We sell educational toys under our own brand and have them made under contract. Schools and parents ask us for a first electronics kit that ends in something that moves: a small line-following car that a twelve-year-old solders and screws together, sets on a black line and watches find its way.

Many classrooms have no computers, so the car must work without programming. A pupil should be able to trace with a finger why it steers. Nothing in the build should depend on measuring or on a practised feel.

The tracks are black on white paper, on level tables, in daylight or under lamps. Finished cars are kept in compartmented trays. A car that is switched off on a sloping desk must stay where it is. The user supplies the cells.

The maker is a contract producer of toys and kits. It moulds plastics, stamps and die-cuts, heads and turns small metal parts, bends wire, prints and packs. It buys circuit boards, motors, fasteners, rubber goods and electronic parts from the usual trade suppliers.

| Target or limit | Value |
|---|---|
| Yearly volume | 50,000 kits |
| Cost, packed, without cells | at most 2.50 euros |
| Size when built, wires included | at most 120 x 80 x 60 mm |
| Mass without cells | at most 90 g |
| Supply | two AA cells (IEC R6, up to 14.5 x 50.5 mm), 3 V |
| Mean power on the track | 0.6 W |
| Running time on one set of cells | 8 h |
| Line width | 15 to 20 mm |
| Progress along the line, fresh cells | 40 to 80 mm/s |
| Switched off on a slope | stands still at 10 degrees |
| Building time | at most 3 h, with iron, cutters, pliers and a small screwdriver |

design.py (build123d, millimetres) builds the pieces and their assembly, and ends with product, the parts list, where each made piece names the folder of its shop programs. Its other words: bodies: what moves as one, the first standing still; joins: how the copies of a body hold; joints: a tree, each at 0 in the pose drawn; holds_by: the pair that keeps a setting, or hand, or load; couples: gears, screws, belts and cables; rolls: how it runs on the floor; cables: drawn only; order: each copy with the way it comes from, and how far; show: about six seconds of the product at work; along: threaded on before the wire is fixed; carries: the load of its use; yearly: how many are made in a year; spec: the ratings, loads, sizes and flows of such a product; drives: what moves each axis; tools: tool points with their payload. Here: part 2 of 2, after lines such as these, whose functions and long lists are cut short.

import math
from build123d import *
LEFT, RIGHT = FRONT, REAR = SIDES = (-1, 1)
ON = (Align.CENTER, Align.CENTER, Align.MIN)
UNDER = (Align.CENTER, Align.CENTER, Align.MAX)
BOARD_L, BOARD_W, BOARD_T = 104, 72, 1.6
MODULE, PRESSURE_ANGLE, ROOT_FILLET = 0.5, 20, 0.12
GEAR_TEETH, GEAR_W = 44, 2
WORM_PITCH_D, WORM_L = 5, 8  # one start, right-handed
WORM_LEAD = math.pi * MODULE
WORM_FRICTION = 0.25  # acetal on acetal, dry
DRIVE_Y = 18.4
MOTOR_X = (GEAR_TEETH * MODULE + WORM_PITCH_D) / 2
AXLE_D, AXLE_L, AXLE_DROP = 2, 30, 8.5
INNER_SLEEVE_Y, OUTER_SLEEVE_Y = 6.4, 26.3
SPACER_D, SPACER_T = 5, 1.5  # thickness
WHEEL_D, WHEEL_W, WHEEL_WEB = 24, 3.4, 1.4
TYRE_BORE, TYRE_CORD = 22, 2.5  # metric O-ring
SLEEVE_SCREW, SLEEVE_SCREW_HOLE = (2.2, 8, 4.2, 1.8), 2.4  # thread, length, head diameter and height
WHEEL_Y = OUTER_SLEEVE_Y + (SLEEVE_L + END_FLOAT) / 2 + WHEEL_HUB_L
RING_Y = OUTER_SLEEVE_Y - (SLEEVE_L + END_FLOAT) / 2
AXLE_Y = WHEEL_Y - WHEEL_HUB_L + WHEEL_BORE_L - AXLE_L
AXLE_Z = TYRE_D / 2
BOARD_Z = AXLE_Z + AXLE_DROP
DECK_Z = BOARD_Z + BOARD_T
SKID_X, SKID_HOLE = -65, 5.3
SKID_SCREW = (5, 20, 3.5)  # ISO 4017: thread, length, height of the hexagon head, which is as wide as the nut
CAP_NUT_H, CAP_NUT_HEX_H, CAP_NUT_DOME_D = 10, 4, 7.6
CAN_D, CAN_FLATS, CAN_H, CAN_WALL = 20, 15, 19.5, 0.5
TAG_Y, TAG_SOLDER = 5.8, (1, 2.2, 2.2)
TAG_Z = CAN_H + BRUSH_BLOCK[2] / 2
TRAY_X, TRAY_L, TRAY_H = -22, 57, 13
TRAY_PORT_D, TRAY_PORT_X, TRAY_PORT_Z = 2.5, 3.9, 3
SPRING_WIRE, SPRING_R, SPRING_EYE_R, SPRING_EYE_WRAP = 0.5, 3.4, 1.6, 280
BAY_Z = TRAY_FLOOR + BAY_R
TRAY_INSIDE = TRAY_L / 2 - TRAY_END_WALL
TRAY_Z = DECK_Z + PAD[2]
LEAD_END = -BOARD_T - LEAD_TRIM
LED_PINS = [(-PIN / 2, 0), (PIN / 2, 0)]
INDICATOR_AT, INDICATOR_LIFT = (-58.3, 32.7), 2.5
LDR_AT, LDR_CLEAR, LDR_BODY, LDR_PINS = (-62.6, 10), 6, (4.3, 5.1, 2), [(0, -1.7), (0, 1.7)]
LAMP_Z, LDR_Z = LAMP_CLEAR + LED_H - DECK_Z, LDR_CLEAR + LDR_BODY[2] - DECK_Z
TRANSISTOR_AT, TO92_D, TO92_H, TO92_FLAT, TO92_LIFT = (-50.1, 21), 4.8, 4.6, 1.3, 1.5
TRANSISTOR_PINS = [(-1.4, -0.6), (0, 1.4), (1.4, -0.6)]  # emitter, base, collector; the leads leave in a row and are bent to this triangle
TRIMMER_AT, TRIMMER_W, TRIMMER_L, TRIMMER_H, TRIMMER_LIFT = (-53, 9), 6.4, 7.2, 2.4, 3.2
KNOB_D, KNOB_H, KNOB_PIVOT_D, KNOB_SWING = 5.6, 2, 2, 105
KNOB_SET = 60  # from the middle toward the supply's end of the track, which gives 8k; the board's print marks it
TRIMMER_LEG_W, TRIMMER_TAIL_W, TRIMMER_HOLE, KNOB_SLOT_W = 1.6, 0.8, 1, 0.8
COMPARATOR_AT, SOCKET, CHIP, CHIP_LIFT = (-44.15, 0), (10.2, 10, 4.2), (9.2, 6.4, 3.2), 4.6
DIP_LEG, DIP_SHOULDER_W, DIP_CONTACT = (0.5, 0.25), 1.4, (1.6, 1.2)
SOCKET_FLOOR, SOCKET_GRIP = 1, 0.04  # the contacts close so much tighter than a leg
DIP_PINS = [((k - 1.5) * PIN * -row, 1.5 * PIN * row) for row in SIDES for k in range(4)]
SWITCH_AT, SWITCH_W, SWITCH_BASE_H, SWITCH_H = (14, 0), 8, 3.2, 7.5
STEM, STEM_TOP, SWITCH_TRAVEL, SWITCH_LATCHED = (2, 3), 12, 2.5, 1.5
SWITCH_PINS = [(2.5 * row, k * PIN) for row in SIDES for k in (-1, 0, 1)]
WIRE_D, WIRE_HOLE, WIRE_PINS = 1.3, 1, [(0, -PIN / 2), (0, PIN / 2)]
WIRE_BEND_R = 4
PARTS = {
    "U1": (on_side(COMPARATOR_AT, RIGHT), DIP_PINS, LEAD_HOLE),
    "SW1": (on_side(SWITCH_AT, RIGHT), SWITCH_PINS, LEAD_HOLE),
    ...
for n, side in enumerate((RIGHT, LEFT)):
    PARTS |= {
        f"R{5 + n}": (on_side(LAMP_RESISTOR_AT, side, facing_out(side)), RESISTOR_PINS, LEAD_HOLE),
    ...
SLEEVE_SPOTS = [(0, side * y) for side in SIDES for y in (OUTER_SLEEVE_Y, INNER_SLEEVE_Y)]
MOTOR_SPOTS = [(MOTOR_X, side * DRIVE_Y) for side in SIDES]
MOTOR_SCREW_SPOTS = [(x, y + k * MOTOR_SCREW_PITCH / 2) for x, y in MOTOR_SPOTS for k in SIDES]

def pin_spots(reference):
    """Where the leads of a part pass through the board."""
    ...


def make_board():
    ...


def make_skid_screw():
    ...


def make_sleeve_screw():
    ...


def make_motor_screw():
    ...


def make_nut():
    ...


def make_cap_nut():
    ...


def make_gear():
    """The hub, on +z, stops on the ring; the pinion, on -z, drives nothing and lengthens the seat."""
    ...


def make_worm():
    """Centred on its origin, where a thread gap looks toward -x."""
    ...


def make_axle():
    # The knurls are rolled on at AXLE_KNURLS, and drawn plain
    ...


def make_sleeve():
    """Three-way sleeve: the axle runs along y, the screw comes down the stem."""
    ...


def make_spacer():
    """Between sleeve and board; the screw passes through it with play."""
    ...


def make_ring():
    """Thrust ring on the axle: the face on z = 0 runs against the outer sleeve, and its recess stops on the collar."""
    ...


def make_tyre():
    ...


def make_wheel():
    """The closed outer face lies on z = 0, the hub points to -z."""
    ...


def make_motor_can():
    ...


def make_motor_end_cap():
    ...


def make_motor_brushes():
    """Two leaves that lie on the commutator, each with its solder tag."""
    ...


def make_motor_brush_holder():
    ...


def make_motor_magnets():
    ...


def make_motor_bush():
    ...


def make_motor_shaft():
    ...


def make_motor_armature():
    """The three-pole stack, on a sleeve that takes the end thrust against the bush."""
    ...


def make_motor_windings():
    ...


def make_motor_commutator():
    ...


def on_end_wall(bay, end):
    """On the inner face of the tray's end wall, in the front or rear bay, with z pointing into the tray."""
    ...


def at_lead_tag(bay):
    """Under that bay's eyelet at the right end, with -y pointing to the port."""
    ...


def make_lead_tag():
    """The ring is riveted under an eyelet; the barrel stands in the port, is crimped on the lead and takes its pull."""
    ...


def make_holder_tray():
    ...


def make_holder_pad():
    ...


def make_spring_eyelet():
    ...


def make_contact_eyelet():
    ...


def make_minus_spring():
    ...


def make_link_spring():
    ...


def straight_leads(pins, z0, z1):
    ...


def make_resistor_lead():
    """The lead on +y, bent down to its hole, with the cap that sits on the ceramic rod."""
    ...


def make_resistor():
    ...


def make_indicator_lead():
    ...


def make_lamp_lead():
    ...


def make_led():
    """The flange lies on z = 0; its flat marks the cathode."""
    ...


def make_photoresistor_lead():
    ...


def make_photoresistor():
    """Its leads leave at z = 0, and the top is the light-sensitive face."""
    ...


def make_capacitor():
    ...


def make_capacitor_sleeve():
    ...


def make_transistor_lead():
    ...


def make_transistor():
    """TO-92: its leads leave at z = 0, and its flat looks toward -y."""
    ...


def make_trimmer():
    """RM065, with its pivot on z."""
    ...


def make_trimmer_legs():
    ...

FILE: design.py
def make_trimmer_knob():
    with BuildPart() as knob:
        with Locations((0, 0, TRIMMER_LIFT + TRIMMER_H)):
            Cylinder(KNOB_D / 2, KNOB_H, align=ON)
            fillet(knob.edges().sort_by(Axis.Z)[-1], 0.3)
            Cylinder(KNOB_PIVOT_D / 2, TRIMMER_H + 0.05, align=UNDER)
        with Locations((0, 0, TRIMMER_LIFT - 0.05)):
            Cylinder(KNOB_PIVOT_D / 2 + 0.4, 0.4, align=UNDER)  # the pivot's rolled end
        with Locations((0, 0, TRIMMER_LIFT + TRIMMER_H + KNOB_H)):
            for turn in (0, 90):
                Box(0.7 * KNOB_D, KNOB_SLOT_W, 1.2 * KNOB_H, rotation=(0, 0, turn), mode=Mode.SUBTRACT)  # cross slot
            Cone(0.4, 1.3, 1, align=UNDER, mode=Mode.SUBTRACT)
            with GridLocations(0, KNOB_D, 1, 2):
                Box(KNOB_SLOT_W, KNOB_SLOT_W, KNOB_H, mode=Mode.SUBTRACT)
    return knob.part


def make_socket():
    """DIP-8, 2.54 x 7.62; the notch is at -x."""
    with BuildPart() as socket:
        Box(*SOCKET, align=ON)
        with Locations((0, 0, SOCKET[2])):
            Box(SOCKET[0], SOCKET[1] / 2, 1, align=UNDER, mode=Mode.SUBTRACT)
            with Locations(*DIP_PINS):
                Box(*DIP_CONTACT, SOCKET[2] - SOCKET_FLOOR, align=UNDER, mode=Mode.SUBTRACT)
        with Locations((-SOCKET[0] / 2, 0)):
            Hole(1)
        add(straight_leads(DIP_PINS, 0, SOCKET_FLOOR), mode=Mode.SUBTRACT)
    return socket.part


def make_socket_contacts():
    with BuildPart() as contacts:
        add(straight_leads(DIP_PINS, LEAD_END, SOCKET_FLOOR))
        with Locations(*[(x, y, SOCKET[2] - 0.4) for x, y in DIP_PINS]):
            Box(*DIP_CONTACT, SOCKET[2] - 0.4 - SOCKET_FLOOR, align=UNDER)
            Box(DIP_LEG[0], DIP_LEG[1] - SOCKET_GRIP, SOCKET[2] / 2, align=UNDER, mode=Mode.SUBTRACT)
    return contacts.part


def make_comparator():
    with BuildPart() as chip:
        with BuildSketch(Plane.XY.offset(CHIP_LIFT + CHIP[2] / 2)):
            Rectangle(*CHIP[:2])
        extrude(amount=CHIP[2] / 2, both=True, taper=7)
        with Locations((0, 0, CHIP_LIFT + CHIP[2])):
            with Locations((-CHIP[0] / 2 + 0.3, 0)):
                Cylinder(0.9, 1.2, mode=Mode.SUBTRACT)
            with Locations((-CHIP[0] / 2 + 1.6, -CHIP[1] / 2 + 1.3)):
                Cylinder(0.5, 0.4, mode=Mode.SUBTRACT)  # pin 1
        add(make_comparator_legs(), mode=Mode.SUBTRACT)
    return chip.part


def make_comparator_legs():
    leg_t, shoulder_z = DIP_LEG[1], CHIP_LIFT + CHIP[2] / 2
    with BuildPart() as legs:
        for x, y in DIP_PINS:
            with Locations((x, y, shoulder_z)):
                Box(*DIP_LEG, shoulder_z - SOCKET[2] / 2, align=UNDER)
                Box(DIP_SHOULDER_W, leg_t, shoulder_z - SOCKET[2] - 0.2, align=UNDER)
            with Locations((x, y - math.copysign(0.5, y), shoulder_z)):
                Box(DIP_SHOULDER_W, 1 + leg_t, leg_t)
    return legs.part


def make_switch_base():
    with BuildPart() as base:
        Box(SWITCH_W, SWITCH_W, SWITCH_BASE_H, align=ON)
        add(make_switch_pins(), mode=Mode.SUBTRACT)
    return base.part


def make_switch_pins():
    return straight_leads(SWITCH_PINS, LEAD_END, SWITCH_BASE_H / 2)


def make_switch_cover():
    with BuildPart() as cover:
        with Locations((0, 0, SWITCH_BASE_H)):
            Box(SWITCH_W, SWITCH_W, SWITCH_H - SWITCH_BASE_H, align=ON)
            chamfer(cover.edges().group_by(Axis.Z)[-1], 0.3)
            Box(STEM[0] + 2.2, STEM[1] + 2.2, SWITCH_TRAVEL + 1, align=ON, mode=Mode.SUBTRACT)
            Box(STEM[0] + 0.2, STEM[1] + 0.2, SWITCH_H, align=ON, mode=Mode.SUBTRACT)
    return cover.part


def make_switch_stem():
    foot_z = SWITCH_BASE_H + SWITCH_TRAVEL
    with BuildPart() as stem:
        with Locations((0, 0, foot_z)):
            Box(STEM[0] + 2, STEM[1] + 2, 1, align=ON)
            Box(*STEM, STEM_TOP - foot_z, align=ON)
        chamfer(stem.edges().group_by(Axis.Z)[-1], 0.3)
    return stem.part


# ---------------------------------------------------------------- places


def on_axle(side, y):
    """On that side's axle, y from the middle, with z pointing outward."""
    return Location((0, side * y, AXLE_Z), (-90 * side, 0, 0))


def on_deck(*references, z=0):
    return [Pos(0, 0, DECK_Z + z) * PARTS[reference][0] for reference in references]


def at_pins(places, pins):
    return [place * Pos(*pin) for place in places for pin in pins]


def at_both_ends(places):
    return [place * Rot(0, 0, turn) for place in places for turn in (0, 180)]


HOLDER = Location((TRAY_X, 0, TRAY_Z))
MOTORS = [Location((x, y, DECK_Z)) for x, y in MOTOR_SPOTS]
FLIPPED = Rot(180, 0, 0)
INDICATORS, TRANSISTORS = on_deck("D2", "D1", z=INDICATOR_LIFT), on_deck("Q2", "Q1", z=TO92_LIFT)
LAMPS = [place * FLIPPED for place in on_deck("D5", "D4", z=LAMP_Z)]
PHOTORESISTORS = [place * FLIPPED for place in on_deck("R14", "R13", z=LDR_Z)]
RESISTORS = {"51R": ("R6", "R5", "R12", "R11"), "1k": ("R8", "R7"), "100R": ("R10", "R9")}

if __name__ == "__main__":
    worm, gear, axle, wheel, tyre, sleeve, ring = make_worm(), make_gear(), make_axle(), make_wheel(), make_tyre(), make_sleeve(), make_ring()
    resistor, resistor_lead, led, spring_eyelet = make_resistor(), make_resistor_lead(), make_led(), make_spring_eyelet()
    assembly = Compound(children=[
        Location((0, 0, BOARD_Z)) * make_board(),  # Chassis board-1
        Location((SKID_X, 0, DECK_Z)) * make_skid_screw(),  # Skid screw-1
        Location((SKID_X, 0, BOARD_Z)) * FLIPPED * make_nut(),  # Skid nut-1
        Location((SKID_X, 0, CAP_NUT_H)) * FLIPPED * make_cap_nut(),  # Cap nut-1
        *[on_axle(side, AXLE_Y) * axle for side in SIDES],  # Axle
        *[on_axle(side, WHEEL_Y) * wheel for side in SIDES],  # Wheel
        *[on_axle(side, WHEEL_Y - WHEEL_W / 2) * tyre for side in SIDES],  # Tyre
        *[on_axle(side, DRIVE_Y) * gear for side in SIDES],  # Gear
        *[on_axle(side, RING_Y) * FLIPPED * ring for side in SIDES],  # Ring
        *[Location((x, y, BOARD_Z - SPACER_T)) * make_spacer() for x, y in SLEEVE_SPOTS],  # Spacer
        *[Location((x, y, AXLE_Z)) * sleeve for x, y in SLEEVE_SPOTS],  # Sleeve
        *[Location((x, y, DECK_Z)) * make_sleeve_screw() for x, y in SLEEVE_SPOTS],  # Sleeve screw
        *[Location((x, y, AXLE_Z)) * worm for x, y in MOTOR_SPOTS],  # Worm
        *[place * make_motor_can() for place in MOTORS],  # Motor can
        *[place * make_motor_end_cap() for place in MOTORS],  # Motor end cap
        *[place * make_motor_brush_holder() for place in MOTORS],  # Motor brush holder
        *[place * make_motor_brushes() for place in MOTORS],  # Motor brushes
        *[place * make_motor_bush() for place in MOTORS],  # Motor bush
        *[place * make_motor_magnets() for place in MOTORS],  # Motor magnets
        *[place * make_motor_shaft() for place in MOTORS],  # Motor shaft
        *[place * make_motor_armature() for place in MOTORS],  # Motor armature
        *[place * make_motor_windings() for place in MOTORS],  # Motor windings
        *[place * make_motor_commutator() for place in MOTORS],  # Motor commutator
        *[Location((x, y, BOARD_Z)) * FLIPPED * make_motor_screw() for x, y in MOTOR_SCREW_SPOTS],  # Motor screw
        Location((TRAY_X, 0, DECK_Z)) * make_holder_pad(),  # Holder pad-1
        HOLDER * make_holder_tray(),  # Holder tray-1
        HOLDER * on_end_wall(REAR, RIGHT) * Pos(0, 0, SPRING_WIRE / 2) * make_minus_spring(),  # Minus spring-1
        HOLDER * on_end_wall(FRONT, LEFT) * Location((0, 0, SPRING_WIRE / 2), (0, 0, 90)) * make_link_spring(),  # Link spring-1
        *[HOLDER * on_end_wall(REAR, end) * spring_eyelet for end in SIDES],  # Spring eyelet
        HOLDER * on_end_wall(FRONT, RIGHT) * make_contact_eyelet(),  # Contact eyelet-1
        *[HOLDER * at_lead_tag(bay) * make_lead_tag() for bay in SIDES],  # Lead tag
        *[place * resistor for place in on_deck(*RESISTORS["51R"])],  # Resistor 51R
        *[place * resistor_lead for place in at_both_ends(on_deck(*RESISTORS["51R"]))],  # Resistor 51R lead
        *[place * resistor for place in on_deck(*RESISTORS["1k"])],  # Resistor 1k
        *[place * resistor_lead for place in at_both_ends(on_deck(*RESISTORS["1k"]))],  # Resistor 1k lead
        *[place * resistor for place in on_deck(*RESISTORS["100R"])],  # Resistor 100R
        *[place * resistor_lead for place in at_both_ends(on_deck(*RESISTORS["100R"]))],  # Resistor 100R lead
        *[place * led for place in INDICATORS],  # Indicator LED
        *[place * make_indicator_lead() for place in at_pins(INDICATORS, LED_PINS)],  # Indicator LED lead
        *[place * led for place in LAMPS],  # Floor LED
        *[place * make_lamp_lead() for place in at_pins(LAMPS, LED_PINS)],  # Floor LED lead
        *[place * make_photoresistor() for place in PHOTORESISTORS],  # Photoresistor
        *[place * make_photoresistor_lead() for place in at_pins(PHOTORESISTORS, LDR_PINS)],  # Photoresistor lead
        *[place * make_capacitor() for place in on_deck("C2", "C1")],  # Capacitor
        *[place * make_capacitor_sleeve() for place in on_deck("C2", "C1")],  # Capacitor sleeve
        *[place * make_transistor() for place in TRANSISTORS],  # Transistor
        *[place * make_transistor_lead() for place in at_pins(TRANSISTORS, TRANSISTOR_PINS)],  # Transistor lead
        *[place * make_trimmer() for place in on_deck("RV2", "RV1")],  # Trimmer
        *[place * make_trimmer_legs() for place in on_deck("RV2", "RV1")],  # Trimmer legs
        *[place * make_trimmer_knob() for place in on_deck("RV2", "RV1")],  # Trimmer knob
        on_deck("U1")[0] * make_socket(),  # Socket-1
        on_deck("U1")[0] * make_socket_contacts(),  # Socket contacts-1
        on_deck("U1")[0] * make_comparator(),  # Comparator-1
        on_deck("U1")[0] * make_comparator_legs(),  # Comparator legs-1
        on_deck("SW1")[0] * make_switch_base(),  # Switch base-1
        on_deck("SW1")[0] * make_switch_pins(),  # Switch pins-1
        on_deck("SW1")[0] * make_switch_cover(),  # Switch cover-1
        on_deck("SW1")[0] * make_switch_stem(),  # Switch stem-1
    ])

# ---------------------------------------------------------------- product

MOTOR = "small brushed DC motor 130, 3 V, 3600 rpm, 0.12 A, long shaft 2 x 11.8"
MOTOR_STATOR = ["Motor can", "Motor end cap", "Motor brush holder", "Motor brushes", "Motor bush", "Motor magnets"]
MOTOR_ROTOR = ["Motor shaft", "Motor armature", "Motor windings", "Motor commutator"]
MOTOR_RPM, MOTOR_TORQUE, MOTOR_STALL = 2900, 0.0006, 0.0035  # loaded, in N m
LEAD_ANGLE = math.atan(MODULE / WORM_PITCH_D)
WORM_EFFICIENCY = math.tan(LEAD_ANGLE) / math.tan(LEAD_ANGLE + math.atan(WORM_FRICTION / math.cos(math.radians(PRESSURE_ANGLE))))
SIDE_NAMES = {1: "left", 2: "right"}
UP, DOWN = [0, 0, 1], [0, 0, -1]


def bought(name, material, finish, **more):
    return {"bought": name, "material": material, "finish": finish, **more}


def tinned(name):
    return bought(name, "copper", "tin")


def copies(names, n):
    return [f"{name}-{n}" for name in names]


def put(names, way, travel, **more):
    return {"put": names, "from": way, "travel": travel, **more}


RESISTOR_NAME = "metal film resistor {} 0.25 W"
INDICATOR, LAMP = "LED 5 mm red, tinted, 2 V 30 mA", "LED 5 mm red, clear, 2000 mcd, 30 deg, 2 V 30 mA, kinked leads"
PHOTORESISTOR, CAPACITOR = "photoresistor GL5516, CdS, 5k to 10k at 10 lx, kinked leads", "electrolytic capacitor 100 uF 25 V, 5 x 11"
TRANSISTOR, TRIMMER = "PNP transistor S8550, TO-92, 0.7 A", "trimmer potentiometer RM065 10k"
COMPARATOR, IC_SOCKET = "dual comparator LM393, DIP-8", "IC socket DIP-8"
SWITCH = "PCB latching push switch 8 x 8, self-locking, 30 V 0.5 A"
CELL_HOLDER = "battery holder 2 x AA, 57 x 31.5 x 14, leads, ribs against reversed cells, 3 V"
HOLDER_PARTS = ["Holder tray-1", "Minus spring-1", "Link spring-1", "Spring eyelet-1", "Spring eyelet-2", "Contact eyelet-1", "Lead tag-1", "Lead tag-2"]

# Each kind of soldered part: the piece that is soldered, its copies in one part, the other pieces, and the number of parts
ON_TOP = [
    *[(f"Resistor {value} lead", 2, [f"Resistor {value}"], len(references)) for value, references in RESISTORS.items()],
    ("Socket contacts", 1, ["Socket"], 1),
    ("Transistor lead", 3, ["Transistor"], 2),
    ("Indicator LED lead", 2, ["Indicator LED"], 2),
    ("Trimmer legs", 1, ["Trimmer", "Trimmer knob"], 2),
    ("Capacitor", 1, ["Capacitor sleeve"], 2),
    ("Switch pins", 1, ["Switch base", "Switch cover", "Switch stem"], 1),
]
UNDERNEATH = [("Photoresistor lead", 2, ["Photoresistor"], 2), ("Floor LED lead", 2, ["Floor LED"], 2)]


def soldering(parts, way):
    return [put(copies(others, n + 1) + [f"{lead}-{n * each + k + 1}" for k in range(each)], way, 25) for lead, each, others, count in parts for n in range(count)]


def axle_steps(n, side):
    """One axle set is built aside, from the collar to both ends. With the car on its back, the sleeves hang stem down onto the keyed spacers."""
    inward, outward, outer, inner = [0, -side, 0], [0, side, 0], 2 * n - 1, 2 * n
    steps = [
        {"put": [f"Axle-{n}"]},
        *[put([name], inward, AXLE_L) for name in (f"Ring-{n}", f"Gear-{n}")],
        *[put([name], outward, 12) for name in (f"Sleeve-{outer}", f"Wheel-{n}", f"Tyre-{n}")],
        put([f"Sleeve-{inner}"], inward, 12),
    ]
    return [
        put([f"Spacer-{outer}", f"Spacer-{inner}"], DOWN, 5),
        {"group": f"{SIDE_NAMES[n]} axle set", "steps": steps},
        put([f"@{SIDE_NAMES[n]} axle set"], DOWN, 30),
        put([f"Sleeve screw-{outer}", f"Sleeve screw-{inner}"], UP, 12),
    ]


def motor_steps(n):
    """The motor is screwed on from below, then the worm is pushed home and turns into mesh."""
    return [
        put(copies(MOTOR_STATOR + MOTOR_ROTOR, n), UP, 20),
        put([f"Motor screw-{2 * n - 1}", f"Motor screw-{2 * n}"], DOWN, 8),
        put([f"Worm-{n}"], DOWN, 12, lead=WORM_LEAD, at=[*MOTOR_SPOTS[n - 1], AXLE_Z]),
    ]


def wire(colour, *points):
    """A wire that passes smoothly through these points."""
    spots = [Vector(point) for point in points]
    ways = [(after - before).normalized() for before, after in zip(spots[:1] + spots[:-1], spots[1:] + spots[-1:])]
    return {"d": WIRE_D, "finish": f"{colour} plastic", "through": [["chassis", list(at), list(way)] for at, way in zip(spots, ways)]}


def motor_wire(colour, side, plus, *arch):
    """From a solder tag over its arch (heights above the board) down into its pad. Plus is the right-hand tag of both motors, so both turn the same way."""
    x, y = pin_spots("M1" if side == RIGHT else "M2")[0 if plus else 1]
    tag = (MOTOR_X - CAN_FLATS / 2 - TAG_SOLDER[0], side * DRIVE_Y + (TAG_Y if plus else -TAG_Y), TAG_Z)
    return wire(colour, *[Vector(point) + (0, 0, DECK_Z) for point in (tag, *arch, (x, y, 1), (x, y, 0))])


def battery_lead(colour, bay, pole, apart):
    """From its tag, out through the port in the holder's right end, and down into its pad; apart keeps it off the other lead."""
    x, y = pin_spots("BT1")[pole]
    port_x, port_y, port_z = TRAY_X + bay * TRAY_PORT_X, TRAY_L / 2, TRAY_Z + TRAY_PORT_Z
    out_y, top_z = port_y + WIRE_BEND_R + apart, DECK_Z + WIRE_BEND_R + apart
    out, forward, inward = [0, 1, 0], [-1, 0, 0], [0, -1, 0]
    # It runs along the holder's end, round its front corner, and enters the board from above
    way = [
        ([port_x, TRAY_INSIDE, port_z], out),
        ([port_x, out_y - WIRE_BEND_R, port_z], out),
        ([port_x - WIRE_BEND_R, out_y, port_z], forward),
        ([x + WIRE_BEND_R, out_y, top_z], forward),
        ([x, y + WIRE_BEND_R + apart, top_z], inward),
        ([x, y, DECK_Z], DOWN),
    ]
    return {"d": WIRE_D, "finish": f"{colour} plastic", "through": [["chassis", at, heading] for at, heading in way]}


product = {
    "name": "Line-following car kit",
    "yearly": 50000,
    "pieces": {
        "Chassis board": {"folder": "chassis_board", "material": "FR4", "finish": "#14548c plastic"},  # blue solder mask
        "Axle": {"folder": "axle", "material": "cold-heading steel C10C", "finish": "nickel"},
        "Wheel": {"folder": "wheel", "material": "acetal (POM)", "finish": "white plastic"},
        "Gear": {"folder": "gear", "material": "acetal (POM)", "finish": "white plastic"},
        "Worm": {"folder": "worm", "material": "acetal (POM)", "finish": "white plastic"},
        "Sleeve": {"folder": "sleeve", "material": "acetal (POM)", "finish": "white plastic"},
        "Ring": {"folder": "ring", "material": "HDPE", "finish": "#f07818 plastic"},
        "Spacer": {"folder": "spacer", "material": "acetal (POM)", "finish": "#f07818 plastic"},
        "Holder pad": {"folder": "holder_pad", "material": "foam", "finish": "white foam"},
        "Tyre": bought(f"ORING {TYRE_BORE}x{TYRE_CORD}", "rubber NBR", "black rubber"),
        "Holder tray": bought(CELL_HOLDER, "ABS", "#f1efe4 plastic"),
        "Minus spring": bought(CELL_HOLDER, "spring steel", "nickel", flexible=True),
        "Link spring": bought(CELL_HOLDER, "spring steel", "nickel", flexible=True),
        "Spring eyelet": bought(CELL_HOLDER, "brass", "brass", set=True),
        "Contact eyelet": bought(CELL_HOLDER, "brass", "brass", set=True),
        "Lead tag": bought(CELL_HOLDER, "brass", "tin"),
        "Skid screw": bought("hexagon head screw ISO 4017 M5 x 20", "steel", "zinc steel", threads=[{"male": True, "d": 5, "pitch": 0.8, "from": [0, 0, 0], "to": [0, 0, -SKID_SCREW[1]]}]),
        "Skid nut": {"bought": "ISO4032 M5", "finish": "zinc steel"},
        "Cap nut": {"bought": "DIN1587 M5", "finish": "nickel"},
        "Sleeve screw": bought("thread-forming pan head screw for plastics 2.2 x 8, blunt end", "steel", "nickel", threads=[{"male": True, "d": SLEEVE_SCREW[0], "pitch": -0.8, "from": [0, 0, 0], "to": [0, 0, -SLEEVE_SCREW[1]]}]),
        "Motor screw": {"bought": "TAPPING 1.7x4", "finish": "blackened steel"},
        "Motor can": bought(MOTOR, "steel", "zinc steel", grams=5.2),
        "Motor end cap": bought(MOTOR, "PA6", "#c8281c plastic", grams=0.9),
        "Motor brush holder": bought(MOTOR, "PA6", "#c9bdb0 plastic", grams=0.1),
        "Motor brushes": bought(MOTOR, "phosphor bronze", "tin", grams=0.1, flexible=True),
        "Motor bush": bought(MOTOR, "sintered bronze", "bronze", grams=0.25),
        "Motor magnets": bought(MOTOR, "ferrite", "dark grey paint", grams=4),
        "Motor shaft": bought(MOTOR, "steel", "steel", grams=1),
        "Motor armature": bought(MOTOR, "steel", "steel", grams=3.6),
        "Motor windings": bought(MOTOR, "copper", "copper", grams=1.5),
        "Motor commutator": bought(MOTOR, "copper", "copper", grams=0.3),
        **{f"Resistor {value}": bought(RESISTOR_NAME.format(value), "ceramic", "#4a94cc paint", grams=0.1) for value in RESISTORS},
        **{f"Resistor {value} lead": tinned(RESISTOR_NAME.format(value)) for value in RESISTORS},
        "Indicator LED": bought(INDICATOR, "epoxy", "#ee2a1c plastic", grams=0.22),
        "Indicator LED lead": tinned(INDICATOR),
        "Floor LED": bought(LAMP, "epoxy", "clear", grams=0.22),
        "Floor LED lead": tinned(LAMP),
        "Photoresistor": bought(PHOTORESISTOR, "ceramic", "#c99a84 paint", grams=0.12),
        "Photoresistor lead": tinned(PHOTORESISTOR),
        "Capacitor": bought(CAPACITOR, "aluminium", "aluminium", grams=0.4),
        "Capacitor sleeve": bought(CAPACITOR, "PVC", "black plastic"),
        "Transistor": bought(TRANSISTOR, "epoxy", "black plastic", grams=0.15),
        "Transistor lead": tinned(TRANSISTOR),
        "Trimmer": bought(TRIMMER, "PA6", "#1d3fb8 plastic", grams=0.15),
        "Trimmer legs": tinned(TRIMMER),
        "Trimmer knob": bought(TRIMMER, "PA6", "#eeeee0 plastic"),
        "Socket": bought(IC_SOCKET, "PBT-GF30", "black plastic"),
        "Socket contacts": bought(IC_SOCKET, "phosphor bronze", "tin", grams=0.15),
        "Comparator": bought(COMPARATOR, "epoxy", "#202020 plastic", grams=0.4),
        "Comparator legs": tinned(COMPARATOR),
        "Switch base": bought(SWITCH, "PA6", "black plastic"),
        "Switch pins": tinned(SWITCH),
        "Switch cover": bought(SWITCH, "PA6", "#b4b4b0 plastic"),
        "Switch stem": bought(SWITCH, "acetal (POM)", "white plastic"),
    },
    "bodies": {
        "chassis": ["Chassis board-1"],
        **{f"{name} wheel": copies(["Axle", "Wheel", "Tyre", "Gear", "Ring"], n) for n, name in SIDE_NAMES.items()},
        **{f"{name} rotor": copies(MOTOR_ROTOR + ["Worm"], n) for n, name in SIDE_NAMES.items()},
        **{f"{name} trimmer": [f"Trimmer knob-{n}"] for n, name in SIDE_NAMES.items()},
        "switch stem": ["Switch stem-1"],
    },
    "joins": [
        *[[f"{lead}-{n + 1}", "Chassis board-1", "solder"] for lead, each, _, count in ON_TOP + UNDERNEATH for n in range(each * count)],
        ["Comparator legs-1", "Socket contacts-1", "press"],  # plugged into spring contacts, and can be pulled
        *[[f"Axle-{n}", f"{name}-{n}", "press"] for n in SIDE_NAMES for name in ("Wheel", "Gear", "Ring")],
        *[[f"Tyre-{n}", f"Wheel-{n}", "snap"] for n in SIDE_NAMES],  # stretched over the rim into its groove
        *[[f"Motor shaft-{n}", f"Worm-{n}", "press"] for n in SIDE_NAMES],
        ["Holder pad-1", "Chassis board-1", "glue"],  # by the tape's own adhesive, on both faces
        ["Holder tray-1", "Holder pad-1", "glue"],
        *[[name, "Holder tray-1", "stake"] for name in ("Spring eyelet-1", "Spring eyelet-2", "Contact eyelet-1")],
        # Each spring's eye and each tag is pinched under the flange as its eyelet is rolled over
        ["Spring eyelet-1", "Link spring-1", "stake"],
        ["Spring eyelet-2", "Minus spring-1", "stake"],
        ["Contact eyelet-1", "Lead tag-1", "stake"],
        ["Spring eyelet-2", "Lead tag-2", "stake"],
    ],
    "joints": [
        *[{"name": f"{name} wheel", "type": "hinge", "on": "chassis", "moves": f"{name} wheel", "at": [0, side * OUTER_SLEEVE_Y, AXLE_Z], "axis": [0, -1, 0]} for side, name in zip(SIDES, SIDE_NAMES.values())],
        *[{"name": f"{name} rotor", "type": "hinge", "on": "chassis", "moves": f"{name} rotor", "at": [x, y, DECK_Z], "axis": DOWN} for (x, y), name in zip(MOTOR_SPOTS, SIDE_NAMES.values())],
        *[
            {"name": f"{name} trimmer", "type": "hinge", "on": "chassis", "moves": f"{name} trimmer", "at": [TRIMMER_AT[0], side * TRIMMER_AT[1], DECK_Z + TRIMMER_LIFT], "axis": UP,
             "range": [-KNOB_SWING, KNOB_SWING], "holds_by": [f"Trimmer knob-{n}", f"Trimmer-{n}"]}
            for side, (n, name) in zip(SIDES, SIDE_NAMES.items())
        ],
        # The stem is held by a return spring and a push-push latch inside the switch
        {"name": "power switch", "type": "slide", "on": "chassis", "moves": "switch stem", "at": [*SWITCH_AT, DECK_Z + STEM_TOP], "axis": DOWN, "range": [0, SWITCH_TRAVEL], "holds_by": ["Switch stem-1", "Switch cover-1"]},
    ],
    # It is the worm that drives the gear, forward only, and the gear can't drive it back
    "couples": [{"follows": f"{name} rotor", "drive": f"{name} wheel", "ratio": GEAR_TEETH, "between": [f"Worm-{n}", f"Gear-{n}"]} for n, name in SIDE_NAMES.items()],
    "drives": [
        {"joint": f"{name} wheel", "by": [f"Motor can-{n}", f"Motor shaft-{n}"], "rated": round(MOTOR_TORQUE * GEAR_TEETH * WORM_EFFICIENCY, 4),
         "peak": round(MOTOR_STALL * GEAR_TEETH * WORM_EFFICIENCY, 4), "speed": round(MOTOR_RPM * 6 / GEAR_TEETH)}
        for n, name in SIDE_NAMES.items()
    ],
    "rolls": {"along": [-1, 0, 0], "wheels": [[f"{name} wheel", f"Tyre-{n}"] for n, name in SIDE_NAMES.items()]},
    "tools": [{"on": "Holder tray-1", "at": [TRAY_X, 0, TRAY_Z + BAY_Z], "payload_kg": 0.046}],  # it has no tool: the load is two AA cells, which the kit is sold without
    "carries": [{"on": ["Holder tray-1"], "newtons": 0.46}],
    # One rail: 3 V from two AA cells, 0.2 A in use and 0.6 A with a motor stalled, by the red and black leads to BT1.
    # SW1 breaks the minus lead and is the only stop; the kit has no fuse, brake, encoder or fan.
    # Right motor: Q1 (S8550, 0.7 A), switched by U1 pin 7, by the white and black wires from M1.
    # Left motor: Q2, switched by U1 pin 1, by the purple and grey wires from M2.
    # The kit has no flyback diodes: a motor's turn-off energy, about 4 microjoules running and 70 stalled, is spent in breakdown of its transistor or indicator LED.
    # With its trimmer at 8k, that input stands at 0.65 V and 0.6 V, under the LM393's limits of 1.5 V and 0.7 V.
    # The input over the line may pass the limit: the LM393 switches rightly while one of its inputs is in range.
    "cables": [
        motor_wire("#7a3c96", LEFT, False, (3, -22, 21), (1.5, -19, 24.5), (-1.5, -16, 29), (-5, -13.5, 29.5), (-7.5, -10, 24.5), (-7, -8.5, 16), (-4.7, -9.5, 7)),
        motor_wire("#9a9a9a", LEFT, True, (3, -12.5, 24.5), (0, -14, 29), (-3.5, -12, 30), (-6.5, -8.5, 25), (-6, -7, 16), (-4.3, -7.5, 7)),
        motor_wire("#dedad0", RIGHT, False, (3, 15.5, 21.5), (1, 19, 23.5), (-1.5, 17.5, 21.5), (-2, 14.5, 14), (-2.5, 10, 6)),
        motor_wire("black", RIGHT, True, (2.5, 24.5, 21), (0, 21.5, 16.5), (-1.5, 16.5, 10.5), (-2.5, 12.5, 5)),
        battery_lead("red", FRONT, 0, 0),
        battery_lead("black", REAR, 1, 1.5),
    ],
    "order": [
        {"put": ["Chassis board-1"]},
        *soldering(ON_TOP, UP),
        put(["Skid screw-1"], UP, 25),
        put(["Skid nut-1"], DOWN, 22),
        put(["Cap nut-1"], DOWN, 10),
        *soldering(UNDERNEATH, DOWN),
        put(["Holder pad-1"], UP, 15),
        put(HOLDER_PARTS, UP, 20),
        *axle_steps(1, LEFT),
        *axle_steps(2, RIGHT),
        *motor_steps(1),
        *motor_steps(2),
        put(["Comparator-1", "Comparator legs-1"], UP, 10),
    ],
    "show": [
        {"move": {"power switch": SWITCH_TRAVEL}, "seconds": 0.4},
        {"move": {"power switch": SWITCH_LATCHED}, "seconds": 0.2},
        {"light": True, "seconds": 0.5},
        {"move": {"left trimmer": -KNOB_SET, "right trimmer": KNOB_SET}, "seconds": 1},
        {"move": {"roll": 370}, "seconds": 4, "steady": True},  # on a line the wheels run in turn, and the car waddles at half this speed
    ],
    "spec": {"size": [BOARD_L, BOARD_W, 52], "grams": 80, "volts": 3, "watts": 0.6, "run_hours": 8},  # the height is without the wires; the mass, without cells, is an estimate
}
